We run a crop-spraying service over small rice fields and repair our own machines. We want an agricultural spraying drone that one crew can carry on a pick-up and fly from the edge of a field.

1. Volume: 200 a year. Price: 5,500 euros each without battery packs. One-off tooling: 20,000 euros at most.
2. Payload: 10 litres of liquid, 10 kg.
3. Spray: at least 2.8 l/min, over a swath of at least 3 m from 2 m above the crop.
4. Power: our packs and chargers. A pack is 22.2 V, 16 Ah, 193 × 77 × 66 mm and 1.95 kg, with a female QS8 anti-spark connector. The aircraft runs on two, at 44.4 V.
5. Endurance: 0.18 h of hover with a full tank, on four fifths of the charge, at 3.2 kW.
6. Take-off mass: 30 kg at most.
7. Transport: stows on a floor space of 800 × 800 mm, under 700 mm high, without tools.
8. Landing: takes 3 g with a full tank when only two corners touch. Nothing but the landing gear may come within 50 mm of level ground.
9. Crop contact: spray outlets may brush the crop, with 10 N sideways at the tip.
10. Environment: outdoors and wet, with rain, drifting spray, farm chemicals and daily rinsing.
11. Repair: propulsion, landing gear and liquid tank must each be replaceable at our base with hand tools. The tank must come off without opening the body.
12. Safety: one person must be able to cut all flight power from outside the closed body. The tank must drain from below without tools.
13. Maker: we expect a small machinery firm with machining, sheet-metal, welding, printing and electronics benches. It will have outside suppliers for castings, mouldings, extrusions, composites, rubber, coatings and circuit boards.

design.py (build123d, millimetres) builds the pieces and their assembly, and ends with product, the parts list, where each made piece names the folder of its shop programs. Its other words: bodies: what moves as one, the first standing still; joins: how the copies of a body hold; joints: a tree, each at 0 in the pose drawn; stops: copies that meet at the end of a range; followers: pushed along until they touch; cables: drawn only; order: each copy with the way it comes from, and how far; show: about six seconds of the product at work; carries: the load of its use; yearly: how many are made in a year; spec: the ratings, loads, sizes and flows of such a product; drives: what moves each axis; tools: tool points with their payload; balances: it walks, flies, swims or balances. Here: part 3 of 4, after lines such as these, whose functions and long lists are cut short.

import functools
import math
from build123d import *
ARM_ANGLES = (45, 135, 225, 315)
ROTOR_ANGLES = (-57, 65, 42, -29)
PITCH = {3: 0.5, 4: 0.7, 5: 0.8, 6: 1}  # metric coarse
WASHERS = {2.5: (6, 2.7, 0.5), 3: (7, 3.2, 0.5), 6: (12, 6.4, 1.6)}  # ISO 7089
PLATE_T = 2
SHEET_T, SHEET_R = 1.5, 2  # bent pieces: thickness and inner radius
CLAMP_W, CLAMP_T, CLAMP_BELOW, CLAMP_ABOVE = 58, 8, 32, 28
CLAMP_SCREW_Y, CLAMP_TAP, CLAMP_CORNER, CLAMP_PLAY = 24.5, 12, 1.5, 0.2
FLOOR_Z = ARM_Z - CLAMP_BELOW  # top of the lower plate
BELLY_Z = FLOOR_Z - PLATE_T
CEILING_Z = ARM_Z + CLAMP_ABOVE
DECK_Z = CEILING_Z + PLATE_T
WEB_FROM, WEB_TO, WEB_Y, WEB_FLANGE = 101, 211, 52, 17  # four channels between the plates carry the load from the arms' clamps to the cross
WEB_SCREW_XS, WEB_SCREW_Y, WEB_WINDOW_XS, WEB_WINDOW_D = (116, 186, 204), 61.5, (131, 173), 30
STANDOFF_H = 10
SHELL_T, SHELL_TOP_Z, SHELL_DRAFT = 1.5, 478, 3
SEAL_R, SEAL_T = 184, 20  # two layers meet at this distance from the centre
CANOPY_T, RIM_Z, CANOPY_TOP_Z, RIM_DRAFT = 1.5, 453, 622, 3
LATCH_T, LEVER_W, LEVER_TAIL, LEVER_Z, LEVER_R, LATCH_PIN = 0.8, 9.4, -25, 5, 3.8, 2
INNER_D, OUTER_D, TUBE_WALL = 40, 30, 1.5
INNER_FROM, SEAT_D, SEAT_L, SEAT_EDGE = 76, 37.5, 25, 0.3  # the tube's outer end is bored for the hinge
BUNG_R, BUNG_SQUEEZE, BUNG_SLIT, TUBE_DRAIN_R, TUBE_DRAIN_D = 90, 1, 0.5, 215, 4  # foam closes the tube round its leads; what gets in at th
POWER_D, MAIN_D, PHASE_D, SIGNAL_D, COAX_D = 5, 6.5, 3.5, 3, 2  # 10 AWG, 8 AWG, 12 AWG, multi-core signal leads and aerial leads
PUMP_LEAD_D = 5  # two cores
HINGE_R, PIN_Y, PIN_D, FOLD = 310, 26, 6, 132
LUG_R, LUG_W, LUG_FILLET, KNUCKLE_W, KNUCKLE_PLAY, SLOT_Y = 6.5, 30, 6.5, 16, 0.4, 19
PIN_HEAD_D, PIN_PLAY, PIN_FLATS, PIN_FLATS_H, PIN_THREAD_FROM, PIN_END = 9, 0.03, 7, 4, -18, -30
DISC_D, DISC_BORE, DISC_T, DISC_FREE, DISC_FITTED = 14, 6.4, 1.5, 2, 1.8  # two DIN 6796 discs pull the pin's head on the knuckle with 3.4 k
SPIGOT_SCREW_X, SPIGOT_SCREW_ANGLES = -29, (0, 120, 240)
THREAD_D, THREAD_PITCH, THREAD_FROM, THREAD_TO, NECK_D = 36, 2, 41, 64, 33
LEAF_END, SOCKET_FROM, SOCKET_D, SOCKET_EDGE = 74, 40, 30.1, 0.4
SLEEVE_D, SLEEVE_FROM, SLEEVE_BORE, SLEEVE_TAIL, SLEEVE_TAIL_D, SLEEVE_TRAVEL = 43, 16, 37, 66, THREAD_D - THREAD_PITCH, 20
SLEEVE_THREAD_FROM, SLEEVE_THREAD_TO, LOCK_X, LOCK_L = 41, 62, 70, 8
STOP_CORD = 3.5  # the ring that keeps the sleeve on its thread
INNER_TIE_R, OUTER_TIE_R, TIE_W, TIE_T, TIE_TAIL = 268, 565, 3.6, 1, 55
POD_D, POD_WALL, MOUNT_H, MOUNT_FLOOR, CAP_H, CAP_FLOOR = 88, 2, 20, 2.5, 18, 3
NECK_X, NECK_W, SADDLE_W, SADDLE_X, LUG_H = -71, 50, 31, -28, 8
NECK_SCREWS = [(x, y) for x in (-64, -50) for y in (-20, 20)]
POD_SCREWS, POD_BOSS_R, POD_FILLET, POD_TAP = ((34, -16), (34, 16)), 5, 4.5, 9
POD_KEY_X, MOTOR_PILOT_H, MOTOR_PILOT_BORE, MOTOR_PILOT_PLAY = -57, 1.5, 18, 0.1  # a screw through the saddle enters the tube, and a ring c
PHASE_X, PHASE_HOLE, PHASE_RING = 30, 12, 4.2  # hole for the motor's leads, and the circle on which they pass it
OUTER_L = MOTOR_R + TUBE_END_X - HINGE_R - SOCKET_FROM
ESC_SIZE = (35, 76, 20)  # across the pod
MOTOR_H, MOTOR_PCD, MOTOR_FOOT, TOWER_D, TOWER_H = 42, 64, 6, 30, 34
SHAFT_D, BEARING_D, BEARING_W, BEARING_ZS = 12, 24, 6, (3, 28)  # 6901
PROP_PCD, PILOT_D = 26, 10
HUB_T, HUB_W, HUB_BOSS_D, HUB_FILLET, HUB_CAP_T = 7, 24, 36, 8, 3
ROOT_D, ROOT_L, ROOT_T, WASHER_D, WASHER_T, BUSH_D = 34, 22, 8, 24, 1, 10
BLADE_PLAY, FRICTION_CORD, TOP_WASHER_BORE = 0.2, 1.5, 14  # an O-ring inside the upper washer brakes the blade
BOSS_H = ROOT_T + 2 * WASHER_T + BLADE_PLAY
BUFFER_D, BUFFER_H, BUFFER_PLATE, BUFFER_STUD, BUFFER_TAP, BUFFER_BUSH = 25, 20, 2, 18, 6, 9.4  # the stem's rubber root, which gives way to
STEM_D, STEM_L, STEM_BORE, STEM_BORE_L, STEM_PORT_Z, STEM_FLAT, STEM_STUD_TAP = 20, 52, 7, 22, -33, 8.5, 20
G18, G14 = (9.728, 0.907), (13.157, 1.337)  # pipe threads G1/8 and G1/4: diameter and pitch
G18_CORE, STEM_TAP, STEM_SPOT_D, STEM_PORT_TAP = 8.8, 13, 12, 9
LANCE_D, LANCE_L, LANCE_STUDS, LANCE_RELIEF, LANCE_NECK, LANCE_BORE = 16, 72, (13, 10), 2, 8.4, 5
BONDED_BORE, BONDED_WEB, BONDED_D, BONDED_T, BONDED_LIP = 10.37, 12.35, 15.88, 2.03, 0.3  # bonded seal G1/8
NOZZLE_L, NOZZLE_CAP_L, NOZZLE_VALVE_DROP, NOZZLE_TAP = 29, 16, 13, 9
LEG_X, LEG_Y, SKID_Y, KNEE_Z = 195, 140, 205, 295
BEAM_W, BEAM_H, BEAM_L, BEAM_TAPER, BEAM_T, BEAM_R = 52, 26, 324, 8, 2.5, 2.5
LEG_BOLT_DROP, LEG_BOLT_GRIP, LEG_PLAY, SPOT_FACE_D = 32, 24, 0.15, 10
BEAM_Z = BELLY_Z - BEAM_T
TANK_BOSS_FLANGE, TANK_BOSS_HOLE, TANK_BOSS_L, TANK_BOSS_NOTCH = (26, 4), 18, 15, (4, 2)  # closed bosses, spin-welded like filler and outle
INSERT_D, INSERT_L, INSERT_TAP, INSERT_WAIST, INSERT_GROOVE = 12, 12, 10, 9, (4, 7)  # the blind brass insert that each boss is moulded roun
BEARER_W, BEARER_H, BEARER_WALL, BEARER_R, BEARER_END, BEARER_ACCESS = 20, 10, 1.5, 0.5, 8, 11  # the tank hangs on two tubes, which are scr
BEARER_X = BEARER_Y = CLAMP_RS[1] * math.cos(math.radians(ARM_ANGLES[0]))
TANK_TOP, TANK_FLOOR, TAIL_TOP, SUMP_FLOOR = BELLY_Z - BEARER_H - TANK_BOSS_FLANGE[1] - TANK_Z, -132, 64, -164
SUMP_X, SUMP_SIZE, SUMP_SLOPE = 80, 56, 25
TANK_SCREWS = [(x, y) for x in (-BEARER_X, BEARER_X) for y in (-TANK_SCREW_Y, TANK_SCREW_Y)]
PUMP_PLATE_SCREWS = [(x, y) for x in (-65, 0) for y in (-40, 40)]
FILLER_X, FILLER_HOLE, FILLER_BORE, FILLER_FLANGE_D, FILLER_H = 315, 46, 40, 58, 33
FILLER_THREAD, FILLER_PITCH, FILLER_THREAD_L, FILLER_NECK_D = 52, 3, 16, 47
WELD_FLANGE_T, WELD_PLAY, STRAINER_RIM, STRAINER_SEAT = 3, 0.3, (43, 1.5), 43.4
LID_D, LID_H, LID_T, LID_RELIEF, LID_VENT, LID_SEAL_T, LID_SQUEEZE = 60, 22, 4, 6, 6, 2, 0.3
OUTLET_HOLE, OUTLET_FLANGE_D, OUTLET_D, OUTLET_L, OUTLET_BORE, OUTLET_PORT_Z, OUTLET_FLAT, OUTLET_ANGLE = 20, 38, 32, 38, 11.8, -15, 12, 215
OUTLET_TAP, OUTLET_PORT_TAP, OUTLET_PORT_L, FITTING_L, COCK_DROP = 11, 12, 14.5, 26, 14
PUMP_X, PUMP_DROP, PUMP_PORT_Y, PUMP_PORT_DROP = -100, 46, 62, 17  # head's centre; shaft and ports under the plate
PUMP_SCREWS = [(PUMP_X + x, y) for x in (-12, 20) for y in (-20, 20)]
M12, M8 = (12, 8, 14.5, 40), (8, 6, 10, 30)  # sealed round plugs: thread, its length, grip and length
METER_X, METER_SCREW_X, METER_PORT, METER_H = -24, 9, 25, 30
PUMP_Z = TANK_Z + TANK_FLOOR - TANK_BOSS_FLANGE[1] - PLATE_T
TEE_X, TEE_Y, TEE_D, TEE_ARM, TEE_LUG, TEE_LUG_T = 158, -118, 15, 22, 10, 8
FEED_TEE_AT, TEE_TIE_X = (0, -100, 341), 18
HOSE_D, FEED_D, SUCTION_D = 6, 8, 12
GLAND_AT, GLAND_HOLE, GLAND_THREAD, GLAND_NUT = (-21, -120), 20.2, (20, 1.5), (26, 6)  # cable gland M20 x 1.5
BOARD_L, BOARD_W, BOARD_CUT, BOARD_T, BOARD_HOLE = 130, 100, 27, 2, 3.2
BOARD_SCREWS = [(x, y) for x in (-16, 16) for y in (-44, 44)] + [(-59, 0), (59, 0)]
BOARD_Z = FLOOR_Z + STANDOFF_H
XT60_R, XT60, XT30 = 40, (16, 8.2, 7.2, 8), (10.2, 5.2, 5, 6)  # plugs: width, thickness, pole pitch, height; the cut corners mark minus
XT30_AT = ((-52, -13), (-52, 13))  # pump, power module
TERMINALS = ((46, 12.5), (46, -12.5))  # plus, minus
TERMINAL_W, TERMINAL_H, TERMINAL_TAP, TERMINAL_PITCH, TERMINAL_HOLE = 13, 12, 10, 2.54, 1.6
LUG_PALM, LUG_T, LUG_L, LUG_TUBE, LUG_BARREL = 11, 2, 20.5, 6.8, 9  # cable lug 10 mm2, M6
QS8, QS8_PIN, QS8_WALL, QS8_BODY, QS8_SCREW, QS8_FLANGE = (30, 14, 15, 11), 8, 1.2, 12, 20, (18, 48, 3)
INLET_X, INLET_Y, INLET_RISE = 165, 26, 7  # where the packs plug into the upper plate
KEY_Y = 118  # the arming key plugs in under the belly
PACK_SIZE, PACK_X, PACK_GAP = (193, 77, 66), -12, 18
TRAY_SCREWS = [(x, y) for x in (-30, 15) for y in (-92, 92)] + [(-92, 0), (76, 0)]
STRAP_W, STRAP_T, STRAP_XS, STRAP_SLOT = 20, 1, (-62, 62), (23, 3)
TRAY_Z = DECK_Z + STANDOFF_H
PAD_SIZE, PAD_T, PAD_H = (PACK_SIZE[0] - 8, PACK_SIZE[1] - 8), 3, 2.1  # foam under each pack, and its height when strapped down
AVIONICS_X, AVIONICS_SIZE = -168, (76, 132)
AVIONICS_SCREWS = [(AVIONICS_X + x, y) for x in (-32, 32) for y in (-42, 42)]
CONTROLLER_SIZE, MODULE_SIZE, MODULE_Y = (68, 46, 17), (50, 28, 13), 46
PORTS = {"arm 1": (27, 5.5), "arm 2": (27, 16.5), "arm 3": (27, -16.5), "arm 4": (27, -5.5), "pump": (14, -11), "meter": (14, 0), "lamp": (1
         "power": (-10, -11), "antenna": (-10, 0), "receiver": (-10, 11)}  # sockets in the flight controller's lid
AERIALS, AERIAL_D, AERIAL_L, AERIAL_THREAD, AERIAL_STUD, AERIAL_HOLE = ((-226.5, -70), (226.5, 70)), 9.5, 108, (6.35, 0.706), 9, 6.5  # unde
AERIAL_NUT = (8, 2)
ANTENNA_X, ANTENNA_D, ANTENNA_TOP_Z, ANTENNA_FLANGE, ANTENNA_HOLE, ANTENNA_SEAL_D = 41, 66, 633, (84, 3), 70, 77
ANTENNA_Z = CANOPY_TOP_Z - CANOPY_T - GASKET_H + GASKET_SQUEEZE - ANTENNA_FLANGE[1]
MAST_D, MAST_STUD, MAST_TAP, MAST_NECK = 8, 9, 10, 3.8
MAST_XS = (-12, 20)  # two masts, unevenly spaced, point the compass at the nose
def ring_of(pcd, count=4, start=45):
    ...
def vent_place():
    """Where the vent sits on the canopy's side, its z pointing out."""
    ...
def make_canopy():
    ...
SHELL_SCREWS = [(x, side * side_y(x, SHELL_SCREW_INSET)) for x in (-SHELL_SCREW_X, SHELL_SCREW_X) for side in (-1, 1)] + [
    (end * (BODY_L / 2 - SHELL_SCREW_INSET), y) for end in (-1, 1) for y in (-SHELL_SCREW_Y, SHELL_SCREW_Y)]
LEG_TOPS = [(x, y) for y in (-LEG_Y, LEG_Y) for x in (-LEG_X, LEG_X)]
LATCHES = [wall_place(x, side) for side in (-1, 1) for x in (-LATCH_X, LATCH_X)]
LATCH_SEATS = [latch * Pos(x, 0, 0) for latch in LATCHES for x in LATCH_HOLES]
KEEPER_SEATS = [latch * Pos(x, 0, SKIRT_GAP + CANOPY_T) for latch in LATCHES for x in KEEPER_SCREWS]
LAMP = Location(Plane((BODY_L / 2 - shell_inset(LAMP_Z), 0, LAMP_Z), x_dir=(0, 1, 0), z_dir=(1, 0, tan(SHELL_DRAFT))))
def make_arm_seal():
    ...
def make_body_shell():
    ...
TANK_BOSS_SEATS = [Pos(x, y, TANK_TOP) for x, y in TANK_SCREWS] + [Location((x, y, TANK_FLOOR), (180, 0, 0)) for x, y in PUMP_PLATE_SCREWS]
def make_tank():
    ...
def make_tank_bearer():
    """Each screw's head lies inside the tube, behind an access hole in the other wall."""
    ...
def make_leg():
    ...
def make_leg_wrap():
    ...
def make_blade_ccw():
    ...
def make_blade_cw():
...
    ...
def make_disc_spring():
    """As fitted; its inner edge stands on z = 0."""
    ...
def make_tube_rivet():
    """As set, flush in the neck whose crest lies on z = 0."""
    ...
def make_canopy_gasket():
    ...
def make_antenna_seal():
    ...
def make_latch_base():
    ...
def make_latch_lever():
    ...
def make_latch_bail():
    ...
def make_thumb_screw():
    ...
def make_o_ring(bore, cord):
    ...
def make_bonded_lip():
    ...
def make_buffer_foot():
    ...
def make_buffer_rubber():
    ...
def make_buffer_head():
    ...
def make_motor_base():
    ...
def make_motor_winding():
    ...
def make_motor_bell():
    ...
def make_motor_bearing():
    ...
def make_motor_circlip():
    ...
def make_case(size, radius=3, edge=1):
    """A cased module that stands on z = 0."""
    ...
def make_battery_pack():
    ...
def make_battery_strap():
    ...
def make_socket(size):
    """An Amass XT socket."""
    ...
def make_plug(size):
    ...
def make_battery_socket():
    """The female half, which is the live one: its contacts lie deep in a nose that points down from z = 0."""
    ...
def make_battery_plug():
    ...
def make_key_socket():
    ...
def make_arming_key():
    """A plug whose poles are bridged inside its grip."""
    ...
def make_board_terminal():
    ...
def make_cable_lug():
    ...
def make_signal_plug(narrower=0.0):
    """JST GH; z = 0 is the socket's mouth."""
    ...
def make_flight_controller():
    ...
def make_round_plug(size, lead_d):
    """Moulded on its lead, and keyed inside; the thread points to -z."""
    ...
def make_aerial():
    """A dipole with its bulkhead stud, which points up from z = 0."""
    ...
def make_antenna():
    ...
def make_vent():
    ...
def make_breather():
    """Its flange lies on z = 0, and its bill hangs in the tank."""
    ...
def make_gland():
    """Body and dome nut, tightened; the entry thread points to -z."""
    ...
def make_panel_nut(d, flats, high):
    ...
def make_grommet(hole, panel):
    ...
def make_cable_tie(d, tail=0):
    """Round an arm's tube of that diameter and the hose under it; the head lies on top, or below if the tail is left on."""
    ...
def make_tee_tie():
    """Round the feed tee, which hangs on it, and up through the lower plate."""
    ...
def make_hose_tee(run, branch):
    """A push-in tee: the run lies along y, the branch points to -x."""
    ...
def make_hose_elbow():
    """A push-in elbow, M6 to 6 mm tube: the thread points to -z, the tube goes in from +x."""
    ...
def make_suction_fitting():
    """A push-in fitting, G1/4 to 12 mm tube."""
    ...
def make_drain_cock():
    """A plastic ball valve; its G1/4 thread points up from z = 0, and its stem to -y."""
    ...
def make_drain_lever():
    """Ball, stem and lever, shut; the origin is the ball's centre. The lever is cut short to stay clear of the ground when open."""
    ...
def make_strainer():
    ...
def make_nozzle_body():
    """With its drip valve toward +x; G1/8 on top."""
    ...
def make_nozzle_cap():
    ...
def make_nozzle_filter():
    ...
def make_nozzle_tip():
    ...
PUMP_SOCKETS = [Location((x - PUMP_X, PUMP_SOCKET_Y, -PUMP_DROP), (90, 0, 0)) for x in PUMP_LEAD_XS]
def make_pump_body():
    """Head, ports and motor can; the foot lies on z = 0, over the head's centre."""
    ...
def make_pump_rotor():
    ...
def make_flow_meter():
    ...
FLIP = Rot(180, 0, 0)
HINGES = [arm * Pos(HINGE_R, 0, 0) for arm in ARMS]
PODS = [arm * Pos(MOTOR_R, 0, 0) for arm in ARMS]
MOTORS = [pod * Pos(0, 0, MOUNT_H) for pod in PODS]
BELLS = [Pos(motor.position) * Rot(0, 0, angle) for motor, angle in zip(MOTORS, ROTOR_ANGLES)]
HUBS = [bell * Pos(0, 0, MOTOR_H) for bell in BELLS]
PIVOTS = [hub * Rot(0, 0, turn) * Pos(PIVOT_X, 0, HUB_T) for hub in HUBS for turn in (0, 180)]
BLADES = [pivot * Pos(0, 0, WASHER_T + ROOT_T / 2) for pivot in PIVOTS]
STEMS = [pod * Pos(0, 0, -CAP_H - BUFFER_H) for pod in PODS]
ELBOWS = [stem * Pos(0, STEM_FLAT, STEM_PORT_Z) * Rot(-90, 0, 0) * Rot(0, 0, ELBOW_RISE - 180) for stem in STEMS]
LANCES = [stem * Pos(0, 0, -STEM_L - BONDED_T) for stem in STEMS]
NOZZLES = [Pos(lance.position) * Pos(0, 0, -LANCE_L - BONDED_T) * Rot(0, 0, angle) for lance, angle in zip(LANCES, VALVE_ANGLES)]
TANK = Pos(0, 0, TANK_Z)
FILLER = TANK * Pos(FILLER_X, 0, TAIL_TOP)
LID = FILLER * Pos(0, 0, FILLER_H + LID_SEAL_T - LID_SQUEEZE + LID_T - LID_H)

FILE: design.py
OUTLET = TANK * Pos(SUMP_X, 0, SUMP_FLOOR) * Rot(0, 0, OUTLET_ANGLE)
SUCTION = OUTLET * Pos(OUTLET_FLAT, 0, OUTLET_PORT_Z) * Rot(0, 90, 0)
COCK = TANK * Pos(SUMP_X, 0, SUMP_FLOOR - OUTLET_L)
PUMP = Pos(PUMP_X, 0, PUMP_Z)
TEE_Z = BELLY_Z - TEE_D / 2
STACK_Z = -LUG_W / 2 - 2 * DISC_FITTED  # under the hinge's two disc springs
BOARD_TOP = BOARD_Z + BOARD_T
ARM_SOCKETS = [Rot(0, 0, angle) * Pos(XT60_R, 0, BOARD_TOP) for angle in ARM_ANGLES]
FEED_SOCKETS = [Pos(x, y, BOARD_TOP) for x, y in XT30_AT]
INLETS = [Pos(INLET_X, y, DECK_Z + INLET_RISE) for y in (-INLET_Y, INLET_Y)]
KEY = Pos(0, KEY_Y, BELLY_Z) * Rot(0, 0, 90)
WEBS = [Location(Plane((0, side * WEB_Y, (FLOOR_Z + CEILING_Z) / 2), x_dir=(0, 0, end * side), z_dir=(0, side, 0))) for end in (-1, 1) for side in (-1, 1)]
METER = Pos(METER_X, PUMP_PORT_Y, PUMP_Z)
SHELF_Z = TRAY_Z + SHEET_T  # where packs and modules stand
CONTROLLER = Pos(AVIONICS_X, 0, SHELF_Z)


def spots(points, z, turn=Location()):
    return [Pos(x, y, z) * turn for x, y in points]


def on(frames, *places):
    return [frame * place for frame in frames for place in places]


TANK_BOSSES = [TANK * seat * Pos(0, 0, TANK_BOSS_FLANGE[1]) for seat in TANK_BOSS_SEATS]
OUTER_TIES = on(ARMS, Pos(OUTER_TIE_R, 0, 0))
PLACES = {
    "Lower plate": [Pos(0, 0, BELLY_Z)],
    "Upper plate": [Pos(0, 0, CEILING_Z)],
    "Arm clamp": CLAMPS,
    "Clamp foot screw, thread lock": on(CLAMPS, *spots([(0, -CLAMP_SCREW_Y), (0, CLAMP_SCREW_Y)], -CLAMP_BELOW - PLATE_T, FLIP)),
    "Clamp top screw, thread lock": on(CLAMPS, *spots([(0, -CLAMP_SCREW_Y), (0, 0)], CLAMP_ABOVE + PLATE_T)),
    "Pinch screw, thread lock": on(CLAMPS, Pos(0, CLAMP_SCREW_Y, CLAMP_ABOVE + PLATE_T)),
    "Frame web": WEBS,
    "Web nut": [at for spot in WEB_SCREWS for at in (Pos(*spot, FLOOR_Z + SHEET_T), Pos(*spot, CEILING_Z - SHEET_T) * FLIP)],
    "Web foot screw, thread lock": [Pos(x, y, BEAM_Z if abs(x) > LEG_X - BEAM_W / 2 else BELLY_Z) * FLIP for x, y in WEB_SCREWS],
    "Web top screw, thread lock": spots(WEB_SCREWS, DECK_Z),
    "Body shell": [Pos(0, 0, FLOOR_Z)],
    "Shell washer": spots(SHELL_SCREWS, FLOOR_Z + SHELL_T),
    "Shell screw": spots(SHELL_SCREWS, FLOOR_Z + SHELL_T + WASHERS[3][2]),
    "Shell nut": spots(SHELL_SCREWS, BELLY_Z, FLIP),
    "Arm seal": on(ARMS, *[Plane.YZ.offset(r).location for r in (SEAL_R - SEAL_T, SEAL_R)]),
    "Canopy gasket": [Pos(0, 0, SHELL_TOP_Z)],
    "Canopy": [Pos(0, 0, RIM_Z)],
    "Canopy vent": [Pos(0, 0, RIM_Z) * vent_place()],
    "Latch base": LATCHES,
    "Latch lever": LATCHES,
    "Latch bail": LATCHES,
    "Latch keeper": LATCHES,
    "Keeper screw": on(KEEPER_SEATS, Pos(0, 0, -CANOPY_T) * FLIP),
    "Latch screw": on(LATCH_SEATS, Pos(0, 0, LATCH_T)),
    "Latch washer": on(LATCH_SEATS, Pos(0, 0, -SHELL_T) * FLIP),
    "Latch nut": on(LATCH_SEATS, Pos(0, 0, -SHELL_T - WASHERS[2.5][2]) * FLIP),
    "Status lamp": [LAMP],
    "Cross beam": spots([(-LEG_X, 0), (LEG_X, 0)], BELLY_Z, FLIP),
    "Leg socket": spots(LEG_TOPS, BEAM_Z),
    "Socket screw, thread lock": spots(SOCKET_SCREWS, FLOOR_Z),
    "Leg": [Rot(0, 0, 180), Location()],
    "Leg bolt": [Pos(x * (1 + LEG_BOLT_GRIP / 2 / LEG_X), y, BEAM_Z - LEG_BOLT_DROP) * Rot(0, math.copysign(90, x), 0) for x, y in LEG_TOPS],
    "Leg nut": [Pos(x * (1 - LEG_BOLT_GRIP / 2 / LEG_X), y, BEAM_Z - LEG_BOLT_DROP) * Rot(0, -math.copysign(90, x), 0) for x, y in LEG_TOPS],
    "Tank": [TANK],
    "Tank boss": TANK_BOSSES,
    "Tank insert": TANK_BOSSES,
    "Tank bearer": spots([(-BEARER_X, 0), (BEARER_X, 0)], BELLY_Z - BEARER_H / 2),
    "Bearer screw, nylon patch": spots(BEARER_SCREWS, BELLY_Z - BEARER_WALL, FLIP),
    "Tank screw, thread lock": spots(TANK_SCREWS, BELLY_Z - BEARER_H + BEARER_WALL) + spots(PUMP_PLATE_SCREWS, PUMP_Z, FLIP),
    "Filler neck": [FILLER],

    "Strainer": [FILLER * Pos(0, 0, FILLER_H - STRAINER_RIM[1])],
    "Cap seal": [FILLER * Pos(0, 0, FILLER_H - LID_SQUEEZE)],
    "Filler cap": [LID],
    "Breather valve": [LID * Pos(0, 0, LID_H)],
    "Sump outlet": [OUTLET],
    "Suction fitting": [SUCTION],
    "Drain cock": [COCK],  # its thread is sealed with PTFE tape; the push-in fittings bring their own rings
    "Drain lever": [COCK * Pos(0, 0, -COCK_DROP)],
    "Pump plate": [Pos(0, 0, PUMP_Z)],
    "Pump": [PUMP],
    "Pump rotor": [PUMP * Pos(0, 0, -PUMP_DROP)],
    "Pump screw, thread lock": spots(PUMP_SCREWS, PUMP_Z + PLATE_T),
    "Flow meter": [METER],
    "Pump plug": [PUMP * PUMP_SOCKETS[0]],
    "Sensor plug": [PUMP * PUMP_SOCKETS[1], METER * Pos(0, 0, -METER_H) * FLIP],
    "Meter screw, thread lock": spots(METER_SCREWS, PUMP_Z + PLATE_T),
    "Feed tee": [Pos(*FEED_TEE_AT) * Rot(0, 0, 90) * Rot(0, -90, 0)],
    "Tee tie": [Pos(TEE_TIE_X, *FEED_TEE_AT[1:])],
    "Hose tee": [Pos(-TEE_X, TEE_Y, TEE_Z) * Rot(0, 0, 180), Pos(TEE_X, TEE_Y, TEE_Z)],
    "Tee screw": spots(TEE_SCREWS, BELLY_Z - TEE_LUG_T, FLIP),
    "Tee nut": spots(TEE_SCREWS, FLOOR_Z),
    "Cable gland": [Pos(*GLAND_AT, BELLY_Z) * FLIP],
    "Gland nut": [Pos(*GLAND_AT, FLOOR_Z)],
    "Key socket": [KEY],
    "Arming key": [KEY],
    "Aerial": spots(AERIALS, BELLY_Z),
    "Aerial nut": spots(AERIALS, FLOOR_Z),
    "Standoff": spots(BOARD_SCREWS, FLOOR_Z) + spots(TRAY_SCREWS + AVIONICS_SCREWS, DECK_Z),
    "Standoff foot screw, thread lock": spots(BOARD_SCREWS, BELLY_Z, FLIP) + spots(TRAY_SCREWS + AVIONICS_SCREWS, CEILING_Z, FLIP),
    "Standoff top screw, thread lock": spots(BOARD_SCREWS, BOARD_TOP) + spots(TRAY_SCREWS + AVIONICS_SCREWS, SHELF_Z),
    "Distribution board": [Pos(0, 0, BOARD_Z)],
    "Arm socket": ARM_SOCKETS,
    "Arm plug": on(ARM_SOCKETS, Pos(0, 0, XT60[3])),
    "Feed socket": FEED_SOCKETS,
    "Feed plug": on(FEED_SOCKETS, Pos(0, 0, XT30[3])),
    "Board terminal": spots(TERMINALS, BOARD_TOP),
    "Cable lug": spots(TERMINALS, BOARD_TOP + TERMINAL_H),
    "Terminal screw, thread lock": spots(TERMINALS, BOARD_TOP + TERMINAL_H + LUG_T),
    "Battery socket": INLETS,
    "Battery plug": INLETS,
    "Connector screw": spots(INLET_SCREWS, DECK_Z) + spots(KEY_SCREWS, BELLY_Z, FLIP),
    "Connector nut": spots(INLET_SCREWS, CEILING_Z - QS8_FLANGE[2], FLIP) + spots(KEY_SCREWS, FLOOR_Z + QS8_FLANGE[2]),
    "Battery tray": [Pos(PACK_X, 0, TRAY_Z)],
    "Pack pad": [Pos(PACK_X, y, SHELF_Z) for y in PACK_YS],
    "Battery pack": [Pos(PACK_X, y, SHELF_Z + PAD_H) for y in PACK_YS],
    "Battery strap": [Pos(PACK_X + x, y, TRAY_Z) for y in PACK_YS for x in STRAP_XS],
    "Antenna mast": [Pos(ANTENNA_X + x, 0, SHELF_Z) for x in MAST_XS],
    "Mast screw, thread lock": [Pos(ANTENNA_X + x, 0, TRAY_Z) * FLIP for x in MAST_XS],
    "Satellite antenna": [Pos(ANTENNA_X, 0, ANTENNA_Z)],
    "Antenna seal": [Pos(ANTENNA_X, 0, ANTENNA_Z + ANTENNA_FLANGE[1])],
    "Avionics plate": [Pos(AVIONICS_X, 0, TRAY_Z)],
    "Flight controller": [CONTROLLER],
    "Signal plug": on([CONTROLLER], *spots(PORTS.values(), CONTROLLER_SIZE[2])),
    "Power module": [Pos(AVIONICS_X, -MODULE_Y, SHELF_Z)],
    "Radio receiver": [Pos(AVIONICS_X, MODULE_Y, SHELF_Z)],
    "Inner tube": on(ARMS, Pos(INNER_FROM, 0, 0)),
    "Tube bung": on(ARMS, Plane.YZ.offset(BUNG_R).location),
    "Hinge root": HINGES,
    "Spigot screw, thread lock": on(HINGES, *[Rot(angle, 0, 0) * Pos(SPIGOT_SCREW_X, 0, INNER_D / 2) for angle in SPIGOT_SCREW_ANGLES]),
    "Hinge pin": on(HINGES, Pos(0, PIN_Y, 0)),
    "Hinge spring": on(HINGES, Pos(0, PIN_Y, -LUG_W / 2) * FLIP, Pos(0, PIN_Y, STACK_Z)),
    "Hinge washer": on(HINGES, Pos(0, PIN_Y, STACK_Z) * FLIP),
    "Hinge nut": on(HINGES, Pos(0, PIN_Y, STACK_Z - WASHERS[6][2]) * FLIP),
    "Inner tie": on(ARMS, Pos(INNER_TIE_R, 0, 0)),
    "Hinge leaf": HINGES,
    "Lock sleeve": HINGES,
    "Sleeve lock screw": on(HINGES, Pos(LOCK_X, 0, NECK_D / 2 + LOCK_L)),
    "Outer tube": on(HINGES, Pos(SOCKET_FROM, 0, 0)),
    "Tube rivet": on(HINGES, *RIVETS),
    "Sleeve stop": on(HINGES, Pos(LEAF_END + SLEEVE_TRAVEL + STOP_CORD / 2, 0, 0) * Rot(0, 90, 0)),
    "Uncut tie": OUTER_TIES[:1],
    "Outer tie": OUTER_TIES[1:],
    "Motor mount": PODS,
    "Mount cap": PODS,
    "Neck screw, thread lock": on(PODS, *spots(NECK_SCREWS, -LUG_H, FLIP)),
    "Pod screw, thread lock": on(PODS, *spots(POD_SCREWS, -CAP_H, FLIP)),
    "Pod key screw, thread lock": on(PODS, Pos(POD_KEY_X, 0, MOUNT_H)),
    "Speed controller": on(PODS, Pos(0, 0, MOUNT_H - MOUNT_FLOOR) * FLIP),
    "Motor grommet": on(PODS, Pos(PHASE_X, 0, MOUNT_H - MOUNT_FLOOR)),
    "Motor base": MOTORS,
    "Motor bearing": on(MOTORS, *[Pos(0, 0, z) for z in BEARING_ZS]),
    "Motor bell": BELLS,
    "Motor circlip": on(BELLS, Pos(0, 0, BEARING_ZS[0] - 1.05)),
    "Motor screw, thread lock": on(PODS, *spots(ring_of(MOTOR_PCD), MOUNT_H - MOUNT_FLOOR, FLIP)),
    "Propeller hub": HUBS,
    "Hub cap": on(HUBS, Pos(0, 0, HUB_T + BOSS_H)),
    "Hub screw, thread lock": on(HUBS, *spots(ring_of(PROP_PCD), HUB_T + BOSS_H + HUB_CAP_T)),
    "Blade bush": PIVOTS,
    "Blade washer": PIVOTS,
    "Blade top washer": on(PIVOTS, Pos(0, 0, WASHER_T + ROOT_T)),
    "Blade friction ring": on(PIVOTS, Pos(0, 0, BOSS_H - (WASHER_T + BLADE_PLAY) / 2)),
    "Blade bolt, thread lock": on(PIVOTS, Pos(0, 0, BOSS_H + HUB_CAP_T)),
    "Propeller blade CCW": BLADES[0:2] + BLADES[4:6],
    "Propeller blade CW": BLADES[2:4] + BLADES[6:8],
    "Stem root": STEMS,
    "Stem screw, thread lock": on(PODS, Pos(0, 0, CAP_FLOOR - CAP_H)),
    "Hose elbow": ELBOWS,
    "Stem tube": LANCES,
    "Stem seal ring": on(LANCES, Location(), Pos(0, 0, -LANCE_L - BONDED_T)),
    "Nozzle body": NOZZLES,
    "Nozzle filter": on(NOZZLES, Pos(0, 0, -NOZZLE_L - 11)),
    "Nozzle tip": [Pos(seat.position) for seat in on(NOZZLES, Pos(0, 0, -NOZZLE_L - 13))],  # every fan lies across the line of flight
    "Nozzle cap": on(NOZZLES, Pos(0, 0, -NOZZLE_L)),
}
PLACES |= {"Leg wrap": PLACES["Leg"], "Motor winding": MOTORS, "Stem seal lip": PLACES["Stem seal ring"], "Buffer foot": STEMS, "Buffer rubber": STEMS, "Buffer head": STEMS}
SCREWS = {  # button heads, ISO 7380
    "Clamp foot screw, thread lock": (4, 12), "Clamp top screw, thread lock": (4, 12), "Pinch screw, thread lock": (4, 25), "Web foot screw, thread lock": (4, 10),
    "Web top screw, thread lock": (4, 8), "Socket screw, thread lock": (4, 12), "Leg bolt": (4, 30), "Shell screw": (3, 10), "Latch screw": (2.5, 8), "Tee screw": (3, 16),
    "Bearer screw, nylon patch": (4, 12), "Tank screw, thread lock": (5, 10), "Pump screw, thread lock": (4, 8), "Meter screw, thread lock": (3, 6),
    "Standoff foot screw, thread lock": (3, 6), "Standoff top screw, thread lock": (3, 6), "Connector screw": (3, 10), "Terminal screw, thread lock": (6, 10),
    "Mast screw, thread lock": (4, 10), "Spigot screw, thread lock": (4, 6), "Neck screw, thread lock": (4, 16), "Pod screw, thread lock": (4, 25), "Pod key screw, thread lock": (4, 8),
    "Motor screw, thread lock": (4, 8), "Hub screw, thread lock": (4, 25), "Blade bolt, thread lock": (6, 20), "Stem screw, thread lock": (6, 8)}
NUTS = {"Shell nut": 3, "Latch nut": 2.5, "Tee nut": 3, "Connector nut": 3, "Leg nut": 4, "Hinge nut": 6}


def placed(name, piece):
    return [place * piece for place in PLACES[name]]


if __name__ == "__main__":
    assembly = Compound(children=[
        *placed("Lower plate", make_lower_plate()),  # Lower plate
        *placed("Upper plate", make_upper_plate()),  # Upper plate
        *placed("Arm clamp", make_arm_clamp()),  # Arm clamp
        *placed("Frame web", make_frame_web()),  # Frame web
        *placed("Web nut", make_clinch_nut()),  # Web nut
        *placed("Body shell", make_body_shell()),  # Body shell
        *placed("Arm seal", make_arm_seal()),  # Arm seal
        *placed("Shell washer", make_ring(*WASHERS[3])),  # Shell washer
        *placed("Canopy gasket", make_canopy_gasket()),  # Canopy gasket
        *placed("Canopy", make_canopy()),  # Canopy
        *placed("Canopy vent", make_vent()),  # Canopy vent
        *placed("Latch base", make_latch_base()),  # Latch base
        *placed("Latch lever", make_latch_lever()),  # Latch lever
        *placed("Latch bail", make_latch_bail()),  # Latch bail
        *placed("Latch washer", make_ring(*WASHERS[2.5])),  # Latch washer
        *placed("Latch keeper", make_latch_keeper()),  # Latch keeper
        *placed("Keeper screw", make_tapping_screw()),  # Keeper screw
        *placed("Status lamp", make_case((34, 16, 9), 6, 3)),  # Status lamp
        *placed("Cross beam", make_cross_beam()),  # Cross beam
        *placed("Leg socket", make_leg_socket()),  # Leg socket
        *placed("Leg", make_leg()),  # Leg
        *placed("Leg wrap", make_leg_wrap()),  # Leg wrap
        *placed("Tank", make_tank()),  # Tank
        *placed("Tank boss", make_tank_boss()),  # Tank boss
        *placed("Tank insert", make_insert()),  # Tank insert
        *placed("Tank bearer", make_tank_bearer()),  # Tank bearer
        *placed("Filler neck", make_filler_neck()),  # Filler neck
        *placed("Strainer", make_strainer()),  # Strainer
        *placed("Cap seal", make_cap_seal()),  # Cap seal
        *placed("Filler cap", make_filler_cap()),  # Filler cap
        *placed("Breather valve", make_breather()),  # Breather valve
        *placed("Sump outlet", make_sump_outlet()),  # Sump outlet
        *placed("Suction fitting", make_suction_fitting()),  # Suction fitting
        *placed("Drain cock", make_drain_cock()),  # Drain cock
        *placed("Drain lever", make_drain_lever()),  # Drain lever
        *placed("Pump plate", make_pump_plate()),  # Pump plate
        *placed("Pump", make_pump_body()),  # Pump
        *placed("Pump rotor", make_pump_rotor()),  # Pump rotor
        *placed("Flow meter", make_flow_meter()),  # Flow meter
        *placed("Pump plug", make_round_plug(M12, PUMP_LEAD_D)),  # Pump plug
        *placed("Sensor plug", make_round_plug(M8, SIGNAL_D)),  # Sensor plug
        *placed("Feed tee", make_hose_tee(FEED_D, FEED_D)),  # Feed tee
        *placed("Tee tie", make_tee_tie()),  # Tee tie
        *placed("Hose tee", make_hose_tee(HOSE_D, FEED_D)),  # Hose tee
        *placed("Cable gland", make_gland()),  # Cable gland
        *placed("Gland nut", make_panel_nut(GLAND_THREAD[0], *GLAND_NUT)),  # Gland nut
        *placed("Key socket", make_key_socket()),  # Key socket
        *placed("Arming key", make_arming_key()),  # Arming key
        *placed("Aerial", make_aerial()),  # Aerial
        *placed("Aerial nut", make_panel_nut(AERIAL_THREAD[0], *AERIAL_NUT)),  # Aerial nut
        *placed("Motor grommet", make_grommet(PHASE_HOLE, MOUNT_FLOOR)),  # Motor grommet
        *placed("Pack pad", make_pack_pad()),  # Pack pad
        *placed("Standoff", make_standoff(3, 5.5, STANDOFF_H, STANDOFF_H / 2)),  # Standoff
        *placed("Distribution board", make_distribution_board()),  # Distribution board
        *placed("Arm socket", make_socket(XT60)),  # Arm socket
        *placed("Arm plug", make_plug(XT60)),  # Arm plug
        *placed("Feed socket", make_socket(XT30)),  # Feed socket
        *placed("Feed plug", make_plug(XT30)),  # Feed plug
        *placed("Board terminal", make_board_terminal()),  # Board terminal
        *placed("Cable lug", make_cable_lug()),  # Cable lug
        *placed("Battery socket", make_battery_socket()),  # Battery socket
        *placed("Battery plug", make_battery_plug()),  # Battery plug
        *placed("Battery tray", make_battery_tray()),  # Battery tray
        *placed("Battery pack", make_battery_pack()),  # Battery pack
        *placed("Battery strap", make_battery_strap()),  # Battery strap
        *placed("Antenna mast", make_antenna_mast()),  # Antenna mast
        *placed("Satellite antenna", make_antenna()),  # Satellite antenna
        *placed("Antenna seal", make_antenna_seal()),  # Antenna seal
        *placed("Avionics plate", make_avionics_plate()),  # Avionics plate
        *placed("Flight controller", make_flight_controller()),  # Flight controller
        *placed("Signal plug", make_signal_plug()),  # Signal plug
        *placed("Power module", make_case(MODULE_SIZE)),  # Power module
        *placed("Radio receiver", make_case(MODULE_SIZE)),  # Radio receiver
        *placed("Inner tube", make_inner_tube()),  # Inner tube
        *placed("Tube bung", make_tube_bung()),  # Tube bung
        *placed("Hinge root", make_hinge_root()),  # Hinge root
        *placed("Hinge pin", make_hinge_pin()),  # Hinge pin
        *placed("Hinge spring", make_disc_spring()),  # Hinge spring
        *placed("Hinge washer", make_ring(*WASHERS[6])),  # Hinge washer
        *placed("Inner tie", make_cable_tie(INNER_D)),  # Inner tie
        *placed("Hinge leaf", make_hinge_leaf()),  # Hinge leaf
        *placed("Lock sleeve", make_lock_sleeve()),  # Lock sleeve
        *placed("Sleeve lock screw", make_thumb_screw()),  # Sleeve lock screw
        *placed("Outer tube", make_outer_tube()),  # Outer tube
        *placed("Tube rivet", make_tube_rivet()),  # Tube rivet
        *placed("Sleeve stop", make_o_ring(OUTER_D, STOP_CORD)),  # Sleeve stop
        *placed("Outer tie", make_cable_tie(OUTER_D)),  # Outer tie
        *placed("Uncut tie", make_cable_tie(OUTER_D, TIE_TAIL)),  # Uncut tie
        *placed("Motor mount", make_motor_mount()),  # Motor mount
        *placed("Mount cap", make_mount_cap()),  # Mount cap
        *placed("Speed controller", make_case(ESC_SIZE)),  # Speed controller
        *placed("Motor base", make_motor_base()),  # Motor base
        *placed("Motor winding", make_motor_winding()),  # Motor winding
        *placed("Motor bearing", make_motor_bearing()),  # Motor bearing
        *placed("Motor bell", make_motor_bell()),  # Motor bell
        *placed("Motor circlip", make_motor_circlip()),  # Motor circlip
        *placed("Propeller hub", make_propeller_hub()),  # Propeller hub
        *placed("Hub cap", make_hub_cap()),  # Hub cap
        *placed("Blade bush", make_blade_bush()),  # Blade bush
        *placed("Blade washer", make_ring(WASHER_D, BUSH_D + 0.2, WASHER_T)),  # Blade washer
        *placed("Blade top washer", make_ring(WASHER_D, TOP_WASHER_BORE, WASHER_T)),  # Blade top washer
        *placed("Blade friction ring", make_o_ring(BUSH_D, FRICTION_CORD)),  # Blade friction ring
        *placed("Propeller blade CCW", make_blade_ccw()),  # Propeller blade CCW
        *placed("Propeller blade CW", make_blade_cw()),  # Propeller blade CW
        *placed("Buffer foot", make_buffer_foot()),  # Buffer foot
        *placed("Buffer rubber", make_buffer_rubber()),  # Buffer rubber
        *placed("Buffer head", make_buffer_head()),  # Buffer head
        *placed("Stem root", make_stem_root()),  # Stem root
        *placed("Hose elbow", make_hose_elbow()),  # Hose elbow
        *placed("Stem tube", make_stem_tube()),  # Stem tube
        *placed("Stem seal ring", make_ring(BONDED_D, BONDED_WEB, BONDED_T)),  # Stem seal ring
        *placed("Stem seal lip", make_bonded_lip()),  # Stem seal lip
        *placed("Nozzle body", make_nozzle_body()),  # Nozzle body
        *placed("Nozzle filter", make_nozzle_filter()),  # Nozzle filter
        *placed("Nozzle tip", make_nozzle_tip()),  # Nozzle tip
        *placed("Nozzle cap", make_nozzle_cap()),  # Nozzle cap
        *placed("Clamp foot screw, thread lock", make_button_screw(*SCREWS["Clamp foot screw, thread lock"])),  # Clamp foot screw, thread lock
        *placed("Clamp top screw, thread lock", make_button_screw(*SCREWS["Clamp top screw, thread lock"])),  # Clamp top screw, thread lock
        *placed("Pinch screw, thread lock", make_button_screw(*SCREWS["Pinch screw, thread lock"])),  # Pinch screw, thread lock
        *placed("Web foot screw, thread lock", make_button_screw(*SCREWS["Web foot screw, thread lock"])),  # Web foot screw, thread lock
        *placed("Web top screw, thread lock", make_button_screw(*SCREWS["Web top screw, thread lock"])),  # Web top screw, thread lock
        *placed("Socket screw, thread lock", make_button_screw(*SCREWS["Socket screw, thread lock"])),  # Socket screw, thread lock
        *placed("Leg bolt", make_button_screw(*SCREWS["Leg bolt"])),  # Leg bolt
        *placed("Shell screw", make_button_screw(*SCREWS["Shell screw"])),  # Shell screw
        *placed("Latch screw", make_button_screw(*SCREWS["Latch screw"])),  # Latch screw
        *placed("Tee screw", make_button_screw(*SCREWS["Tee screw"])),  # Tee screw
        *placed("Bearer screw, nylon patch", make_button_screw(*SCREWS["Bearer screw, nylon patch"])),  # Bearer screw, nylon patch
        *placed("Tank screw, thread lock", make_button_screw(*SCREWS["Tank screw, thread lock"])),  # Tank screw, thread lock
        *placed("Pump screw, thread lock", make_button_screw(*SCREWS["Pump screw, thread lock"])),  # Pump screw, thread lock
        *placed("Meter screw, thread lock", make_button_screw(*SCREWS["Meter screw, thread lock"])),  # Meter screw, thread lock
        *placed("Standoff foot screw, thread lock", make_button_screw(*SCREWS["Standoff foot screw, thread lock"])),  # Standoff foot screw, thread lock
        *placed("Standoff top screw, thread lock", make_button_screw(*SCREWS["Standoff top screw, thread lock"])),  # Standoff top screw, thread lock
        *placed("Connector screw", make_button_screw(*SCREWS["Connector screw"])),  # Connector screw
        *placed("Terminal screw, thread lock", make_button_screw(*SCREWS["Terminal screw, thread lock"])),  # Terminal screw, thread lock
        *placed("Mast screw, thread lock", make_button_screw(*SCREWS["Mast screw, thread lock"])),  # Mast screw, thread lock
        *placed("Spigot screw, thread lock", make_button_screw(*SCREWS["Spigot screw, thread lock"])),  # Spigot screw, thread lock
        *placed("Neck screw, thread lock", make_button_screw(*SCREWS["Neck screw, thread lock"])),  # Neck screw, thread lock
        *placed("Pod screw, thread lock", make_button_screw(*SCREWS["Pod screw, thread lock"])),  # Pod screw, thread lock
        *placed("Pod key screw, thread lock", make_button_screw(*SCREWS["Pod key screw, thread lock"])),  # Pod key screw, thread lock
        *placed("Motor screw, thread lock", make_button_screw(*SCREWS["Motor screw, thread lock"])),  # Motor screw, thread lock
        *placed("Hub screw, thread lock", make_button_screw(*SCREWS["Hub screw, thread lock"])),  # Hub screw, thread lock
        *placed("Blade bolt, thread lock", make_button_screw(*SCREWS["Blade bolt, thread lock"])),  # Blade bolt, thread lock
        *placed("Stem screw, thread lock", make_button_screw(*SCREWS["Stem screw, thread lock"])),  # Stem screw, thread lock
        *placed("Shell nut", make_lock_nut(NUTS["Shell nut"])),  # Shell nut
        *placed("Latch nut", make_lock_nut(NUTS["Latch nut"])),  # Latch nut
        *placed("Tee nut", make_lock_nut(NUTS["Tee nut"])),  # Tee nut
        *placed("Connector nut", make_lock_nut(NUTS["Connector nut"])),  # Connector nut
        *placed("Leg nut", make_lock_nut(NUTS["Leg nut"])),  # Leg nut
        *placed("Hinge nut", make_lock_nut(NUTS["Hinge nut"])),  # Hinge nut
    ])


# ---------------------------------------------------------------- product


def copies(name, first=0, last=None):
    return [f"{name}-{k + 1}" for k in range(len(PLACES[name]))][first:last]


def of_arm(k, *names):
    """The copies of these pieces that belong to arm k."""
    return [copy for name in names for each in [len(PLACES[name]) // len(ARMS)] for copy in copies(name, k * each, (k + 1) * each)]


def blade(k, i):
    return f"Propeller blade {('CCW', 'CW')[k % 2]}-{k // 2 * 2 + i + 1}"


def xyz(vector):
    return [round(v, 4) for v in Vector(vector)]


def point(frame, x=0.0, y=0.0, z=0.0):
    return (frame * Pos(x, y, z)).position


def way(frame, x=0.0, y=0.0, z=0.0):
    return xyz(point(frame, x, y, z) - frame.position)


def thread(male, size, start, end):
    d, pitch = size if isinstance(size, tuple) else (size, PITCH[size])
    return {"male": male, "d": d, "pitch": pitch, "from": list(start), "to": list(end)}


def made(folder, material, finish, **more):
    return {"folder": folder, "material": material, "finish": finish, **more}


def bought(name, material, finish, grams, **more):
    return {"bought": name, "material": material, "finish": finish, "grams": grams, **more}


def standard(name, finish="stainless steel"):
    return {"bought": name, "material": "stainless steel 304", "finish": finish}


T6, BLACK, DARK = "aluminium 6061-T6", "black anodised", "black plastic"
MOTOR = "brushless outrunner motor 8120, 100 KV, 48 V 80 A, on two sealed ball bearings 6901"
PUMP_UNIT = "diaphragm pump with brushless motor, driver and a bypass valve that opens at 3.5 bar, 48 V 150 W, 5 l/min, IP67"
NOZZLE = "flat-fan spray nozzle 110-02 with drip valve, filter and bayonet cap, G1/8"
COCK_UNIT = "plastic ball valve G1/4, drain cock, lever cut to 19 mm from its pivot"
BONDED_SEAL = "bonded seal G 1/8, 10.37 x 15.88 x 2.03, self-centring, stainless steel and FKM"
WELD_BOSS = "spin-weld boss for PE tanks, closed, 18 mm hole, HDPE moulded round a blind brass insert M5"
BUFFER = "rubber buffer mount 25 x 20 M6, stud 18 mm and tapped hole, chloroprene on stainless plates"
LATCH = "toggle latch 40 x 15, wire bail, stainless steel, 200 N"
D_SEAL = "hollow D-profile seal 6 x 5, EPDM sponge, self-adhesive, by the metre"
GLAND = "cable gland M20 x 1.5, nylon, with a split seal for three cables"
SLEEVE_THREAD, FILLER_SIZE = (THREAD_D, THREAD_PITCH), (FILLER_THREAD, FILLER_PITCH)

PIECES = {
    "Lower plate": made("lower_plate", T6, BLACK),
    "Upper plate": made("upper_plate", T6, BLACK),
    "Arm clamp": made("arm_clamp", T6, BLACK),
    "Body shell": made("body_shell", "ASA", DARK),
    "Canopy": made("canopy", "ASA", "#b01e24 plastic"),
    "Latch keeper": made("latch_keeper", "PA12", DARK),
    "Tube bung": made("tube_bung", "foam", "black foam"),
    "Arm seal": made("arm_seal", "foam", "black foam"),
    "Pack pad": made("pack_pad", "foam", "black foam"),
    "Cross beam": made("cross_beam", "aluminium 5052-H32", BLACK),
    "Frame web": made("frame_web", "aluminium 5052-H32", BLACK),
    "Tank bearer": made("tank_bearer", T6, BLACK),
    "Leg socket": made("leg_socket", T6, BLACK),
    "Leg": made("leg", T6, BLACK),
    "Tank": made("tank", "HDPE", "white plastic"),
    "Filler neck": made("filler_neck", "HDPE", "white plastic", threads=[thread(True, FILLER_SIZE, (0, 0, FILLER_H), (0, 0, FILLER_H - FILLER_THREAD_L))]),
    "Filler cap": made("filler_cap", "HDPE", "white plastic", threads=[thread(False, FILLER_SIZE, (0, 0, 0), (0, 0, LID_H - LID_T - LID_RELIEF))]),
    "Cap seal": made("cap_seal", "rubber FKM", "black rubber"),
    "Sump outlet": made("sump_outlet", "HDPE", DARK),
    "Pump plate": made("pump_plate", T6, BLACK),
    "Distribution board": made("distribution_board", "FR4", "black"),
    "Battery tray": made("battery_tray", "aluminium 5052-H32", BLACK),
    "Avionics plate": made("avionics_plate", "aluminium 5052-H32", BLACK),
    "Antenna mast": made("antenna_mast", T6, BLACK),
    "Inner tube": made("inner_tube", T6, BLACK),
    "Hinge root": made("hinge_root", T6, BLACK),
    "Hinge leaf": made("hinge_leaf", T6, BLACK, threads=[thread(True, SLEEVE_THREAD, (THREAD_TO, 0, 0), (THREAD_FROM, 0, 0))]),
    "Lock sleeve": made("lock_sleeve", T6, BLACK, threads=[thread(False, SLEEVE_THREAD, (SLEEVE_THREAD_FROM, 0, 0), (SLEEVE_THREAD_TO, 0, 0))]),
    "Hinge pin": made("hinge_pin", "stainless steel 420", "stainless steel", threads=[thread(True, 6, (0, 0, PIN_END), (0, 0, PIN_THREAD_FROM))]),
    "Motor mount": made("motor_mount", T6, BLACK),
    "Mount cap": made("mount_cap", T6, BLACK),
    "Propeller hub": made("propeller_hub", T6, BLACK),
    "Hub cap": made("hub_cap", T6, BLACK),
    "Blade bush": made("blade_bush", "stainless steel 303", "stainless steel"),
    "Stem root": made("stem_root", "acetal (POM)", DARK, threads=[thread(False, G18, (0, 0, -STEM_L), (0, 0, STEM_TAP - STEM_L))]),
    "Stem tube": made("stem_tube", "acetal (POM)", DARK, threads=[thread(True, G18, (0, 0, LANCE_STUDS[0]), (0, 0, LANCE_RELIEF)), thread(True, G18, (0, 0, -LANCE_L - LANCE_STUDS[1]), (0, 0, -LANCE_L - LANCE_RELIEF))]),
    "Outer tube": bought(f"roll-wrapped carbon fibre tube 30 x 27 with an outer ply of glass, cut to {OUTER_L} and drilled", "carbon fibre", "#1c1c1e plastic", 67),
    "Leg wrap": bought("closed-cell foam sleeve 28 x 20, by the metre", "foam", "#4a4f48 foam", 22),
    "Motor base": bought(MOTOR, "aluminium", BLACK, 80, threads=[thread(False, 4, (x, y, 0), (x, y, MOTOR_FOOT)) for x, y in ring_of(MOTOR_PCD)]),
    "Motor winding": bought(MOTOR, "copper on silicon steel", "copper", 300),
    "Motor bearing": bought(MOTOR, "bearing steel", "stainless steel", 10),
    "Motor bell": bought(MOTOR, "aluminium and steel", BLACK, 190, threads=[thread(False, 4, (x, y, MOTOR_H), (x, y, TOWER_H + 2)) for x, y in ring_of(PROP_PCD)]),
    "Motor circlip": bought(MOTOR, "stainless spring steel", "stainless steel", 0.5),
    "Speed controller": bought("potted field-oriented speed controller, 12S 48 V 80 A", "potted board", DARK, 90),
    "Propeller blade CCW": bought("folding propeller blade 30 x 9 inch, CCW", "carbon-filled nylon", "#26282c plastic", 70),
    "Propeller blade CW": bought("folding propeller blade 30 x 9 inch, CW", "carbon-filled nylon", "#26282c plastic", 70),
    "Blade washer": bought("PTFE washer 10.2 x 24 x 1", "PTFE", DARK, 0.8),
    "Blade top washer": bought("PTFE washer 14 x 24 x 1", "PTFE", DARK, 0.6),
    "Blade friction ring": {"bought": "ORING 10x1.5", "material": "rubber EPDM", "finish": "black rubber"},
    "Stem seal ring": bought(BONDED_SEAL, "stainless steel 316", "stainless steel", 1.2),
    "Stem seal lip": bought(BONDED_SEAL, "rubber FKM", "black rubber", 0.1),
    "Hinge spring": bought(f"conical spring washer DIN 6796 M6, 14 x 6.4 x 1.5, free height {DISC_FREE}, stainless", "stainless spring steel 301", "stainless steel", 1.4),

    "Tube rivet": bought("countersunk blind rivet ISO 15984 3.2 x 6, stainless, grip 1.5 to 3.5", "stainless steel 304", "stainless steel", 0.5, set=True),
    "Latch base": bought(LATCH, "stainless steel 304", "blackened steel", 1.8),
    "Latch lever": bought(LATCH, "stainless steel 304", "blackened steel", 2.5),
    "Latch bail": bought(LATCH, "stainless steel 304", "blackened steel", 1.1),
    "Canopy gasket": bought(D_SEAL, "sponge rubber EPDM", "black rubber", 12),
    "Antenna seal": bought(D_SEAL, "sponge rubber EPDM", "black rubber", 2),
    "Sleeve lock screw": bought("knurled thumb screw M4 x 8, low, head 16 x 3.5, with nylon locking patch", "stainless steel 303", "blackened steel", 6, threads=[thread(True, 4, (0, 0, 0), (0, 0, -LOCK_L))]),
    "Sleeve stop": {"bought": "ORING 30x3.5", "material": "rubber EPDM", "finish": "black rubber"},
    "Inner tie": bought("cable tie 3.6 x 200, nylon, 180 N", "pa66", DARK, 1, flexible=True),
    "Outer tie": bought("cable tie 3.6 x 140, nylon, 180 N", "pa66", DARK, 0.7, flexible=True),
    "Uncut tie": bought("cable tie 3.6 x 200, nylon, 180 N", "pa66", DARK, 1, flexible=True),
    "Tee tie": bought("cable tie 3.6 x 200, nylon, 180 N", "pa66", DARK, 1, flexible=True),
    "Hose elbow": bought("push-in elbow M6, 6 mm tube, swivelling, 10 bar", "pbt", DARK, 8, threads=[thread(True, 6, (0, 0, 0), (0, 0, -5))]),
    "Nozzle body": bought(NOZZLE, "acetal (POM)", DARK, 19, threads=[thread(False, G18, (0, 0, 0), (0, 0, -NOZZLE_TAP))]),
    "Nozzle filter": bought(NOZZLE, "PP", "blue plastic", 1),
    "Nozzle tip": bought(NOZZLE, "acetal (POM)", "yellow plastic", 1),
    "Nozzle cap": bought(NOZZLE, "acetal (POM)", DARK, 8),
    "Pump": bought(PUMP_UNIT, "PA6-GF30", DARK, 300, threads=[thread(False, 4, (x - PUMP_X, y, 0), (x - PUMP_X, y, -8)) for x, y in PUMP_SCREWS]
                   + [thread(False, (d, 1), xyz(at.position), xyz(point(at, z=-reach))) for at, (d, reach, _, _) in zip(PUMP_SOCKETS, (M12, M8))]),
    "Pump plug": bought("M12 plug, 2 poles, keyed, 63 V 12 A, IP67, moulded on its lead", "TPU", DARK, 14, threads=[thread(True, (M12[0], 1), (0, 0, 0), (0, 0, -M12[1]))]),
    "Sensor plug": bought("M8 plug, 3 poles, keyed, IP67, moulded on its lead", "TPU", DARK, 5, threads=[thread(True, (M8[0], 1), (0, 0, 0), (0, 0, -M8[1]))]),
    "Pump rotor": bought(PUMP_UNIT, "stainless steel", "stainless steel", 88),
    "Flow meter": bought("turbine flow meter 0.3 to 6 l/min, 5 V, 8 mm push-in ports", "acetal (POM)", DARK, 30, threads=[thread(False, 3, (x, 0, 0), (x, 0, -6)) for x in (-METER_SCREW_X, METER_SCREW_X)]
                         + [thread(False, (M8[0], 1), (0, 0, -METER_H), (0, 0, M8[1] - METER_H))]),
    "Feed tee": bought("push-in tee for 8 mm hose", "acetal (POM)", DARK, 11),
    "Hose tee": bought("push-in reducing tee, 8 mm hose to two of 6 mm", "acetal (POM)", DARK, 11),
    "Suction fitting": bought("push-in fitting G1/4, 12 mm tube, straight, plastic", "acetal (POM)", DARK, 9, threads=[thread(True, G14, (0, 0, 0), (0, 0, -7))]),
    "Drain cock": bought(COCK_UNIT, "PP", DARK, 8, threads=[thread(True, G14, (0, 0, 0), (0, 0, 9))]),
    "Drain lever": bought(COCK_UNIT, "PP", DARK, 1.6),
    "Strainer": bought("tank strainer basket 40 x 55, 50 mesh", "PP", "white plastic", 6),
    "Tank boss": bought(WELD_BOSS, "HDPE", "white plastic", 3.2),
    "Tank insert": bought(WELD_BOSS, "brass", "brass", 7.5, threads=[thread(False, 5, (0, 0, 0), (0, 0, -INSERT_TAP))]),
    "Breather valve": bought("two-way duckbill breather valve for a 6 mm hole, opens at 10 mbar", "rubber FKM", "black rubber", 0.5),
    "Cable gland": bought(GLAND, "PA6", DARK, 12.8, threads=[thread(True, GLAND_THREAD, (0, 0, 0), (0, 0, -8))]),
    "Gland nut": bought(GLAND, "PA6", DARK, 2, threads=[thread(False, GLAND_THREAD, (0, 0, 0), (0, 0, GLAND_NUT[1]))]),
    "Aerial": bought("dipole aerial 2.4 GHz with bulkhead stud 1/4-36 and lead", "TPU", DARK, 9, threads=[thread(True, AERIAL_THREAD, (0, 0, 0), (0, 0, AERIAL_STUD))]),
    "Aerial nut": bought("panel nut 1/4-36, 8 across flats", "brass", "nickel", 0.5, threads=[thread(False, AERIAL_THREAD, (0, 0, 0), (0, 0, AERIAL_NUT[1]))]),
    "Buffer foot": bought(BUFFER, "stainless steel 304", "stainless steel", 11.3, threads=[thread(True, 6, (0, 0, 0), (0, 0, -BUFFER_STUD))]),
    "Buffer rubber": bought(BUFFER, "rubber CR", "black rubber", 8.8),
    "Buffer head": bought(BUFFER, "stainless steel 304", "stainless steel", 8.4, threads=[thread(False, 6, (0, 0, BUFFER_H), (0, 0, BUFFER_H - BUFFER_TAP))]),
    "Motor grommet": bought("rubber grommet for a 12 mm hole, 12 x 8, 2.5 mm panel", "rubber EPDM", "black rubber", 0.9, flexible=True),
    "Canopy vent": bought("snap-in membrane vent for a 12 mm hole", "PA6", DARK, 2.5),
    "Web nut": standard("CLINCH M4"),
    "Keeper screw": standard("TAPPING 2.9x6.5"),
    "Standoff": bought("hexagon standoff M3 x 10, female-female, 5.5 across flats, aluminium", "aluminium", BLACK, 0.6, threads=[thread(False, 3, (0, 0, 0), (0, 0, STANDOFF_H))]),
    "Arm socket": bought("XT60 socket for boards, 60 A, 120 A peak", "PA6", "yellow plastic", 4),
    "Arm plug": bought("XT60 plug, 60 A, 120 A peak", "PA6", "yellow plastic", 4),
    "Feed socket": bought("XT30 socket for boards, 15 A", "PA6", "yellow plastic", 1),
    "Feed plug": bought("XT30 plug, 15 A", "PA6", "yellow plastic", 1),
    "Board terminal": bought("power terminal M6 for boards, 13 x 13, 25 pins, 240 A", "brass", "tin", 14, threads=[thread(False, 6, (0, 0, TERMINAL_H), (0, 0, TERMINAL_H - TERMINAL_TAP))]),
    "Cable lug": bought("tubular cable lug 10 mm2, M6, crimped", "copper", "tin", 3.5),
    "Battery socket": bought("QS8-S anti-spark connector, female, on the pack's leads, 110 A, 300 A peak", "PA6", DARK, 20),
    "Key socket": bought("QS8-S anti-spark connector, female, for panels, 110 A, 300 A peak", "PA6", DARK, 22),
    "Arming key": bought("QS8 arming key, male with bridged poles, 110 A, 300 A peak", "PA6", "red plastic", 26),
    "Signal plug": bought("JST GH signal plug with latch, crimped on its lead", "PBT", "white plastic", 0.3),
    "Battery plug": bought("QS8 connector, male, shrouded, for panels, 110 A, 300 A peak", "PA6", DARK, 22),
    "Battery pack": bought("lithium-polymer battery pack 6S 22.2 V 16 Ah 25C, with protection monitor and thermistor", "lithium cells", "#20242c plastic", 1950),
    "Battery strap": bought("hook-and-loop battery strap 20 x 350", "fabric", "#c8401c fabric", 6),
    "Flight controller": bought("flight controller with gyroscopes, accelerometers and barometer, 5 V 3 W", "cased board", "dark grey anodised", 75),
    "Power module": bought("power module 12S to 5 V 3 A, with voltage sensing and fuse", "cased board", DARK, 35),
    "Radio receiver": bought("radio receiver 2.4 GHz with two aerial sockets, 5 V 1 W", "cased board", DARK, 18),
    "Satellite antenna": bought("GNSS antenna with compass, 5 V 0.5 W, two M5 sockets", "ASA", "white plastic", 55, threads=[thread(False, 5, (x, 0, 0), (x, 0, MAST_STUD + 1)) for x in MAST_XS]),
    "Status lamp": bought("LED status lamp 5 V 0.5 W, self-adhesive, sealed", "PC", "green plastic", 8),
    "Hinge washer": standard("ISO7089 M6"),
    "Latch washer": standard("ISO7089 M2.5"),
    "Shell washer": standard("ISO7089 M3"),
}
PIECES |= {name: standard(f"ISO7380 M{d}x{length}") for name, (d, length) in SCREWS.items()} | {name: standard(f"ISO10511 M{d}") for name, d in NUTS.items()}

X, Z, BELOW = [1, 0, 0], [0, 0, 1], [0, 0, -1]
BODIES = {"frame": ["Lower plate-1"], "pump rotor": ["Pump rotor-1"], "filler cap": ["Filler cap-1", "Cap seal-1", "Breather valve-1"], "drain lever": ["Drain lever-1"]}
JOINTS = [
    {"name": "pump", "type": "hinge", "on": "frame", "moves": "pump rotor", "at": xyz(point(PUMP, z=-PUMP_DROP)), "axis": X},
    {"name": "filler cap", "type": "screw", "on": "frame", "moves": "filler cap", "at": xyz(FILLER.position), "axis": Z, "pitch": FILLER_PITCH, "range": [0, 1440], "comes_out": True},
    {"name": "drain", "type": "hinge", "on": "frame", "moves": "drain lever", "at": xyz(point(COCK, z=-COCK_DROP)), "axis": [0, -1, 0], "range": [0, 90], "holds_by": ["Drain lever-1", "Drain cock-1"]},
]
DRIVES = [{"joint": "pump", "by": ["Pump-1", "Pump rotor-1"], "rated": 0.2, "peak": 0.32, "speed": 27000}]
STOPS, FOLLOWERS, WEB_NUTS = [], [], 2 * len(WEB_SCREW_XS)
JOINS = [
    *[[fitting, "Tank-1", "weld"] for fitting in ("Filler neck-1", "Sump outlet-1", *copies("Tank boss"))],  # spin-welded
    ["Strainer-1", "Filler neck-1", "rests"],
    *[[nut, f"Frame web-{k // WEB_NUTS + 1}", "press"] for k, nut in enumerate(copies("Web nut"))],
    *[[f"Leg wrap-{k}", f"Leg-{k}", "glue"] for k in (1, 2)],  # at its two ends only
    ["Canopy gasket-1", "Body shell-1", "glue"], ["Status lamp-1", "Body shell-1", "glue"], ["Antenna seal-1", "Satellite antenna-1", "glue"],  # self-adhesive
    *[[pad, "Battery tray-1", "glue"] for pad in copies("Pack pad")],
    ["Canopy-1", "Canopy gasket-1", "rests"],  # and the four latches draw it down
    ["Canopy vent-1", "Canopy-1", "snap"], ["Breather valve-1", "Filler cap-1", "snap"],
    ["Tee tie-1", "Feed tee-1", "tie"], ["Tee tie-1", "Lower plate-1", "tie"],
    *[[module, "Avionics plate-1", "glue"] for module in ("Flight controller-1", "Power module-1", "Radio receiver-1")],  # on adhesive damping pads, which peel off
    *[[socket, "Distribution board-1", "solder"] for socket in copies("Arm socket") + copies("Feed socket")],
    *[[terminal, "Distribution board-1", "solder"] for terminal in copies("Board terminal")],
    *[[plug, socket, "press"] for kind in ("Arm", "Feed", "Battery") for plug, socket in zip(copies(f"{kind} plug"), copies(f"{kind} socket"))],  # held by their sprung contacts, and pulled by hand
    ["Arming key-1", "Key socket-1", "press"], *[[plug, "Flight controller-1", "press"] for plug in copies("Signal plug")],
    *[[strap, other, "tie"] for k, strap in enumerate(copies("Battery strap")) for other in (f"Battery pack-{k // 2 + 1}", "Battery tray-1")],  # closed by hook and loop
]
UNSCREWED = 360 * SLEEVE_TRAVEL / THREAD_PITCH


def parked(k, turns=0):
    """The turn that sets a rotor square to its arm."""
    return {f"rotor {k + 1}": 360 * turns + (ARM_ANGLES[k] + 90 - ROTOR_ANGLES[k]) % 360}


def outer_tie(k):
    return (copies("Uncut tie") + copies("Outer tie"))[k]


def stowed(k):
    """The blades of a parked rotor laid back along their arm, and the hinge unlocked."""
    return {f"blade {k + 1}a": 90, f"blade {k + 1}b": -90, f"lock {k + 1}": 360, f"sleeve {k + 1}": UNSCREWED}
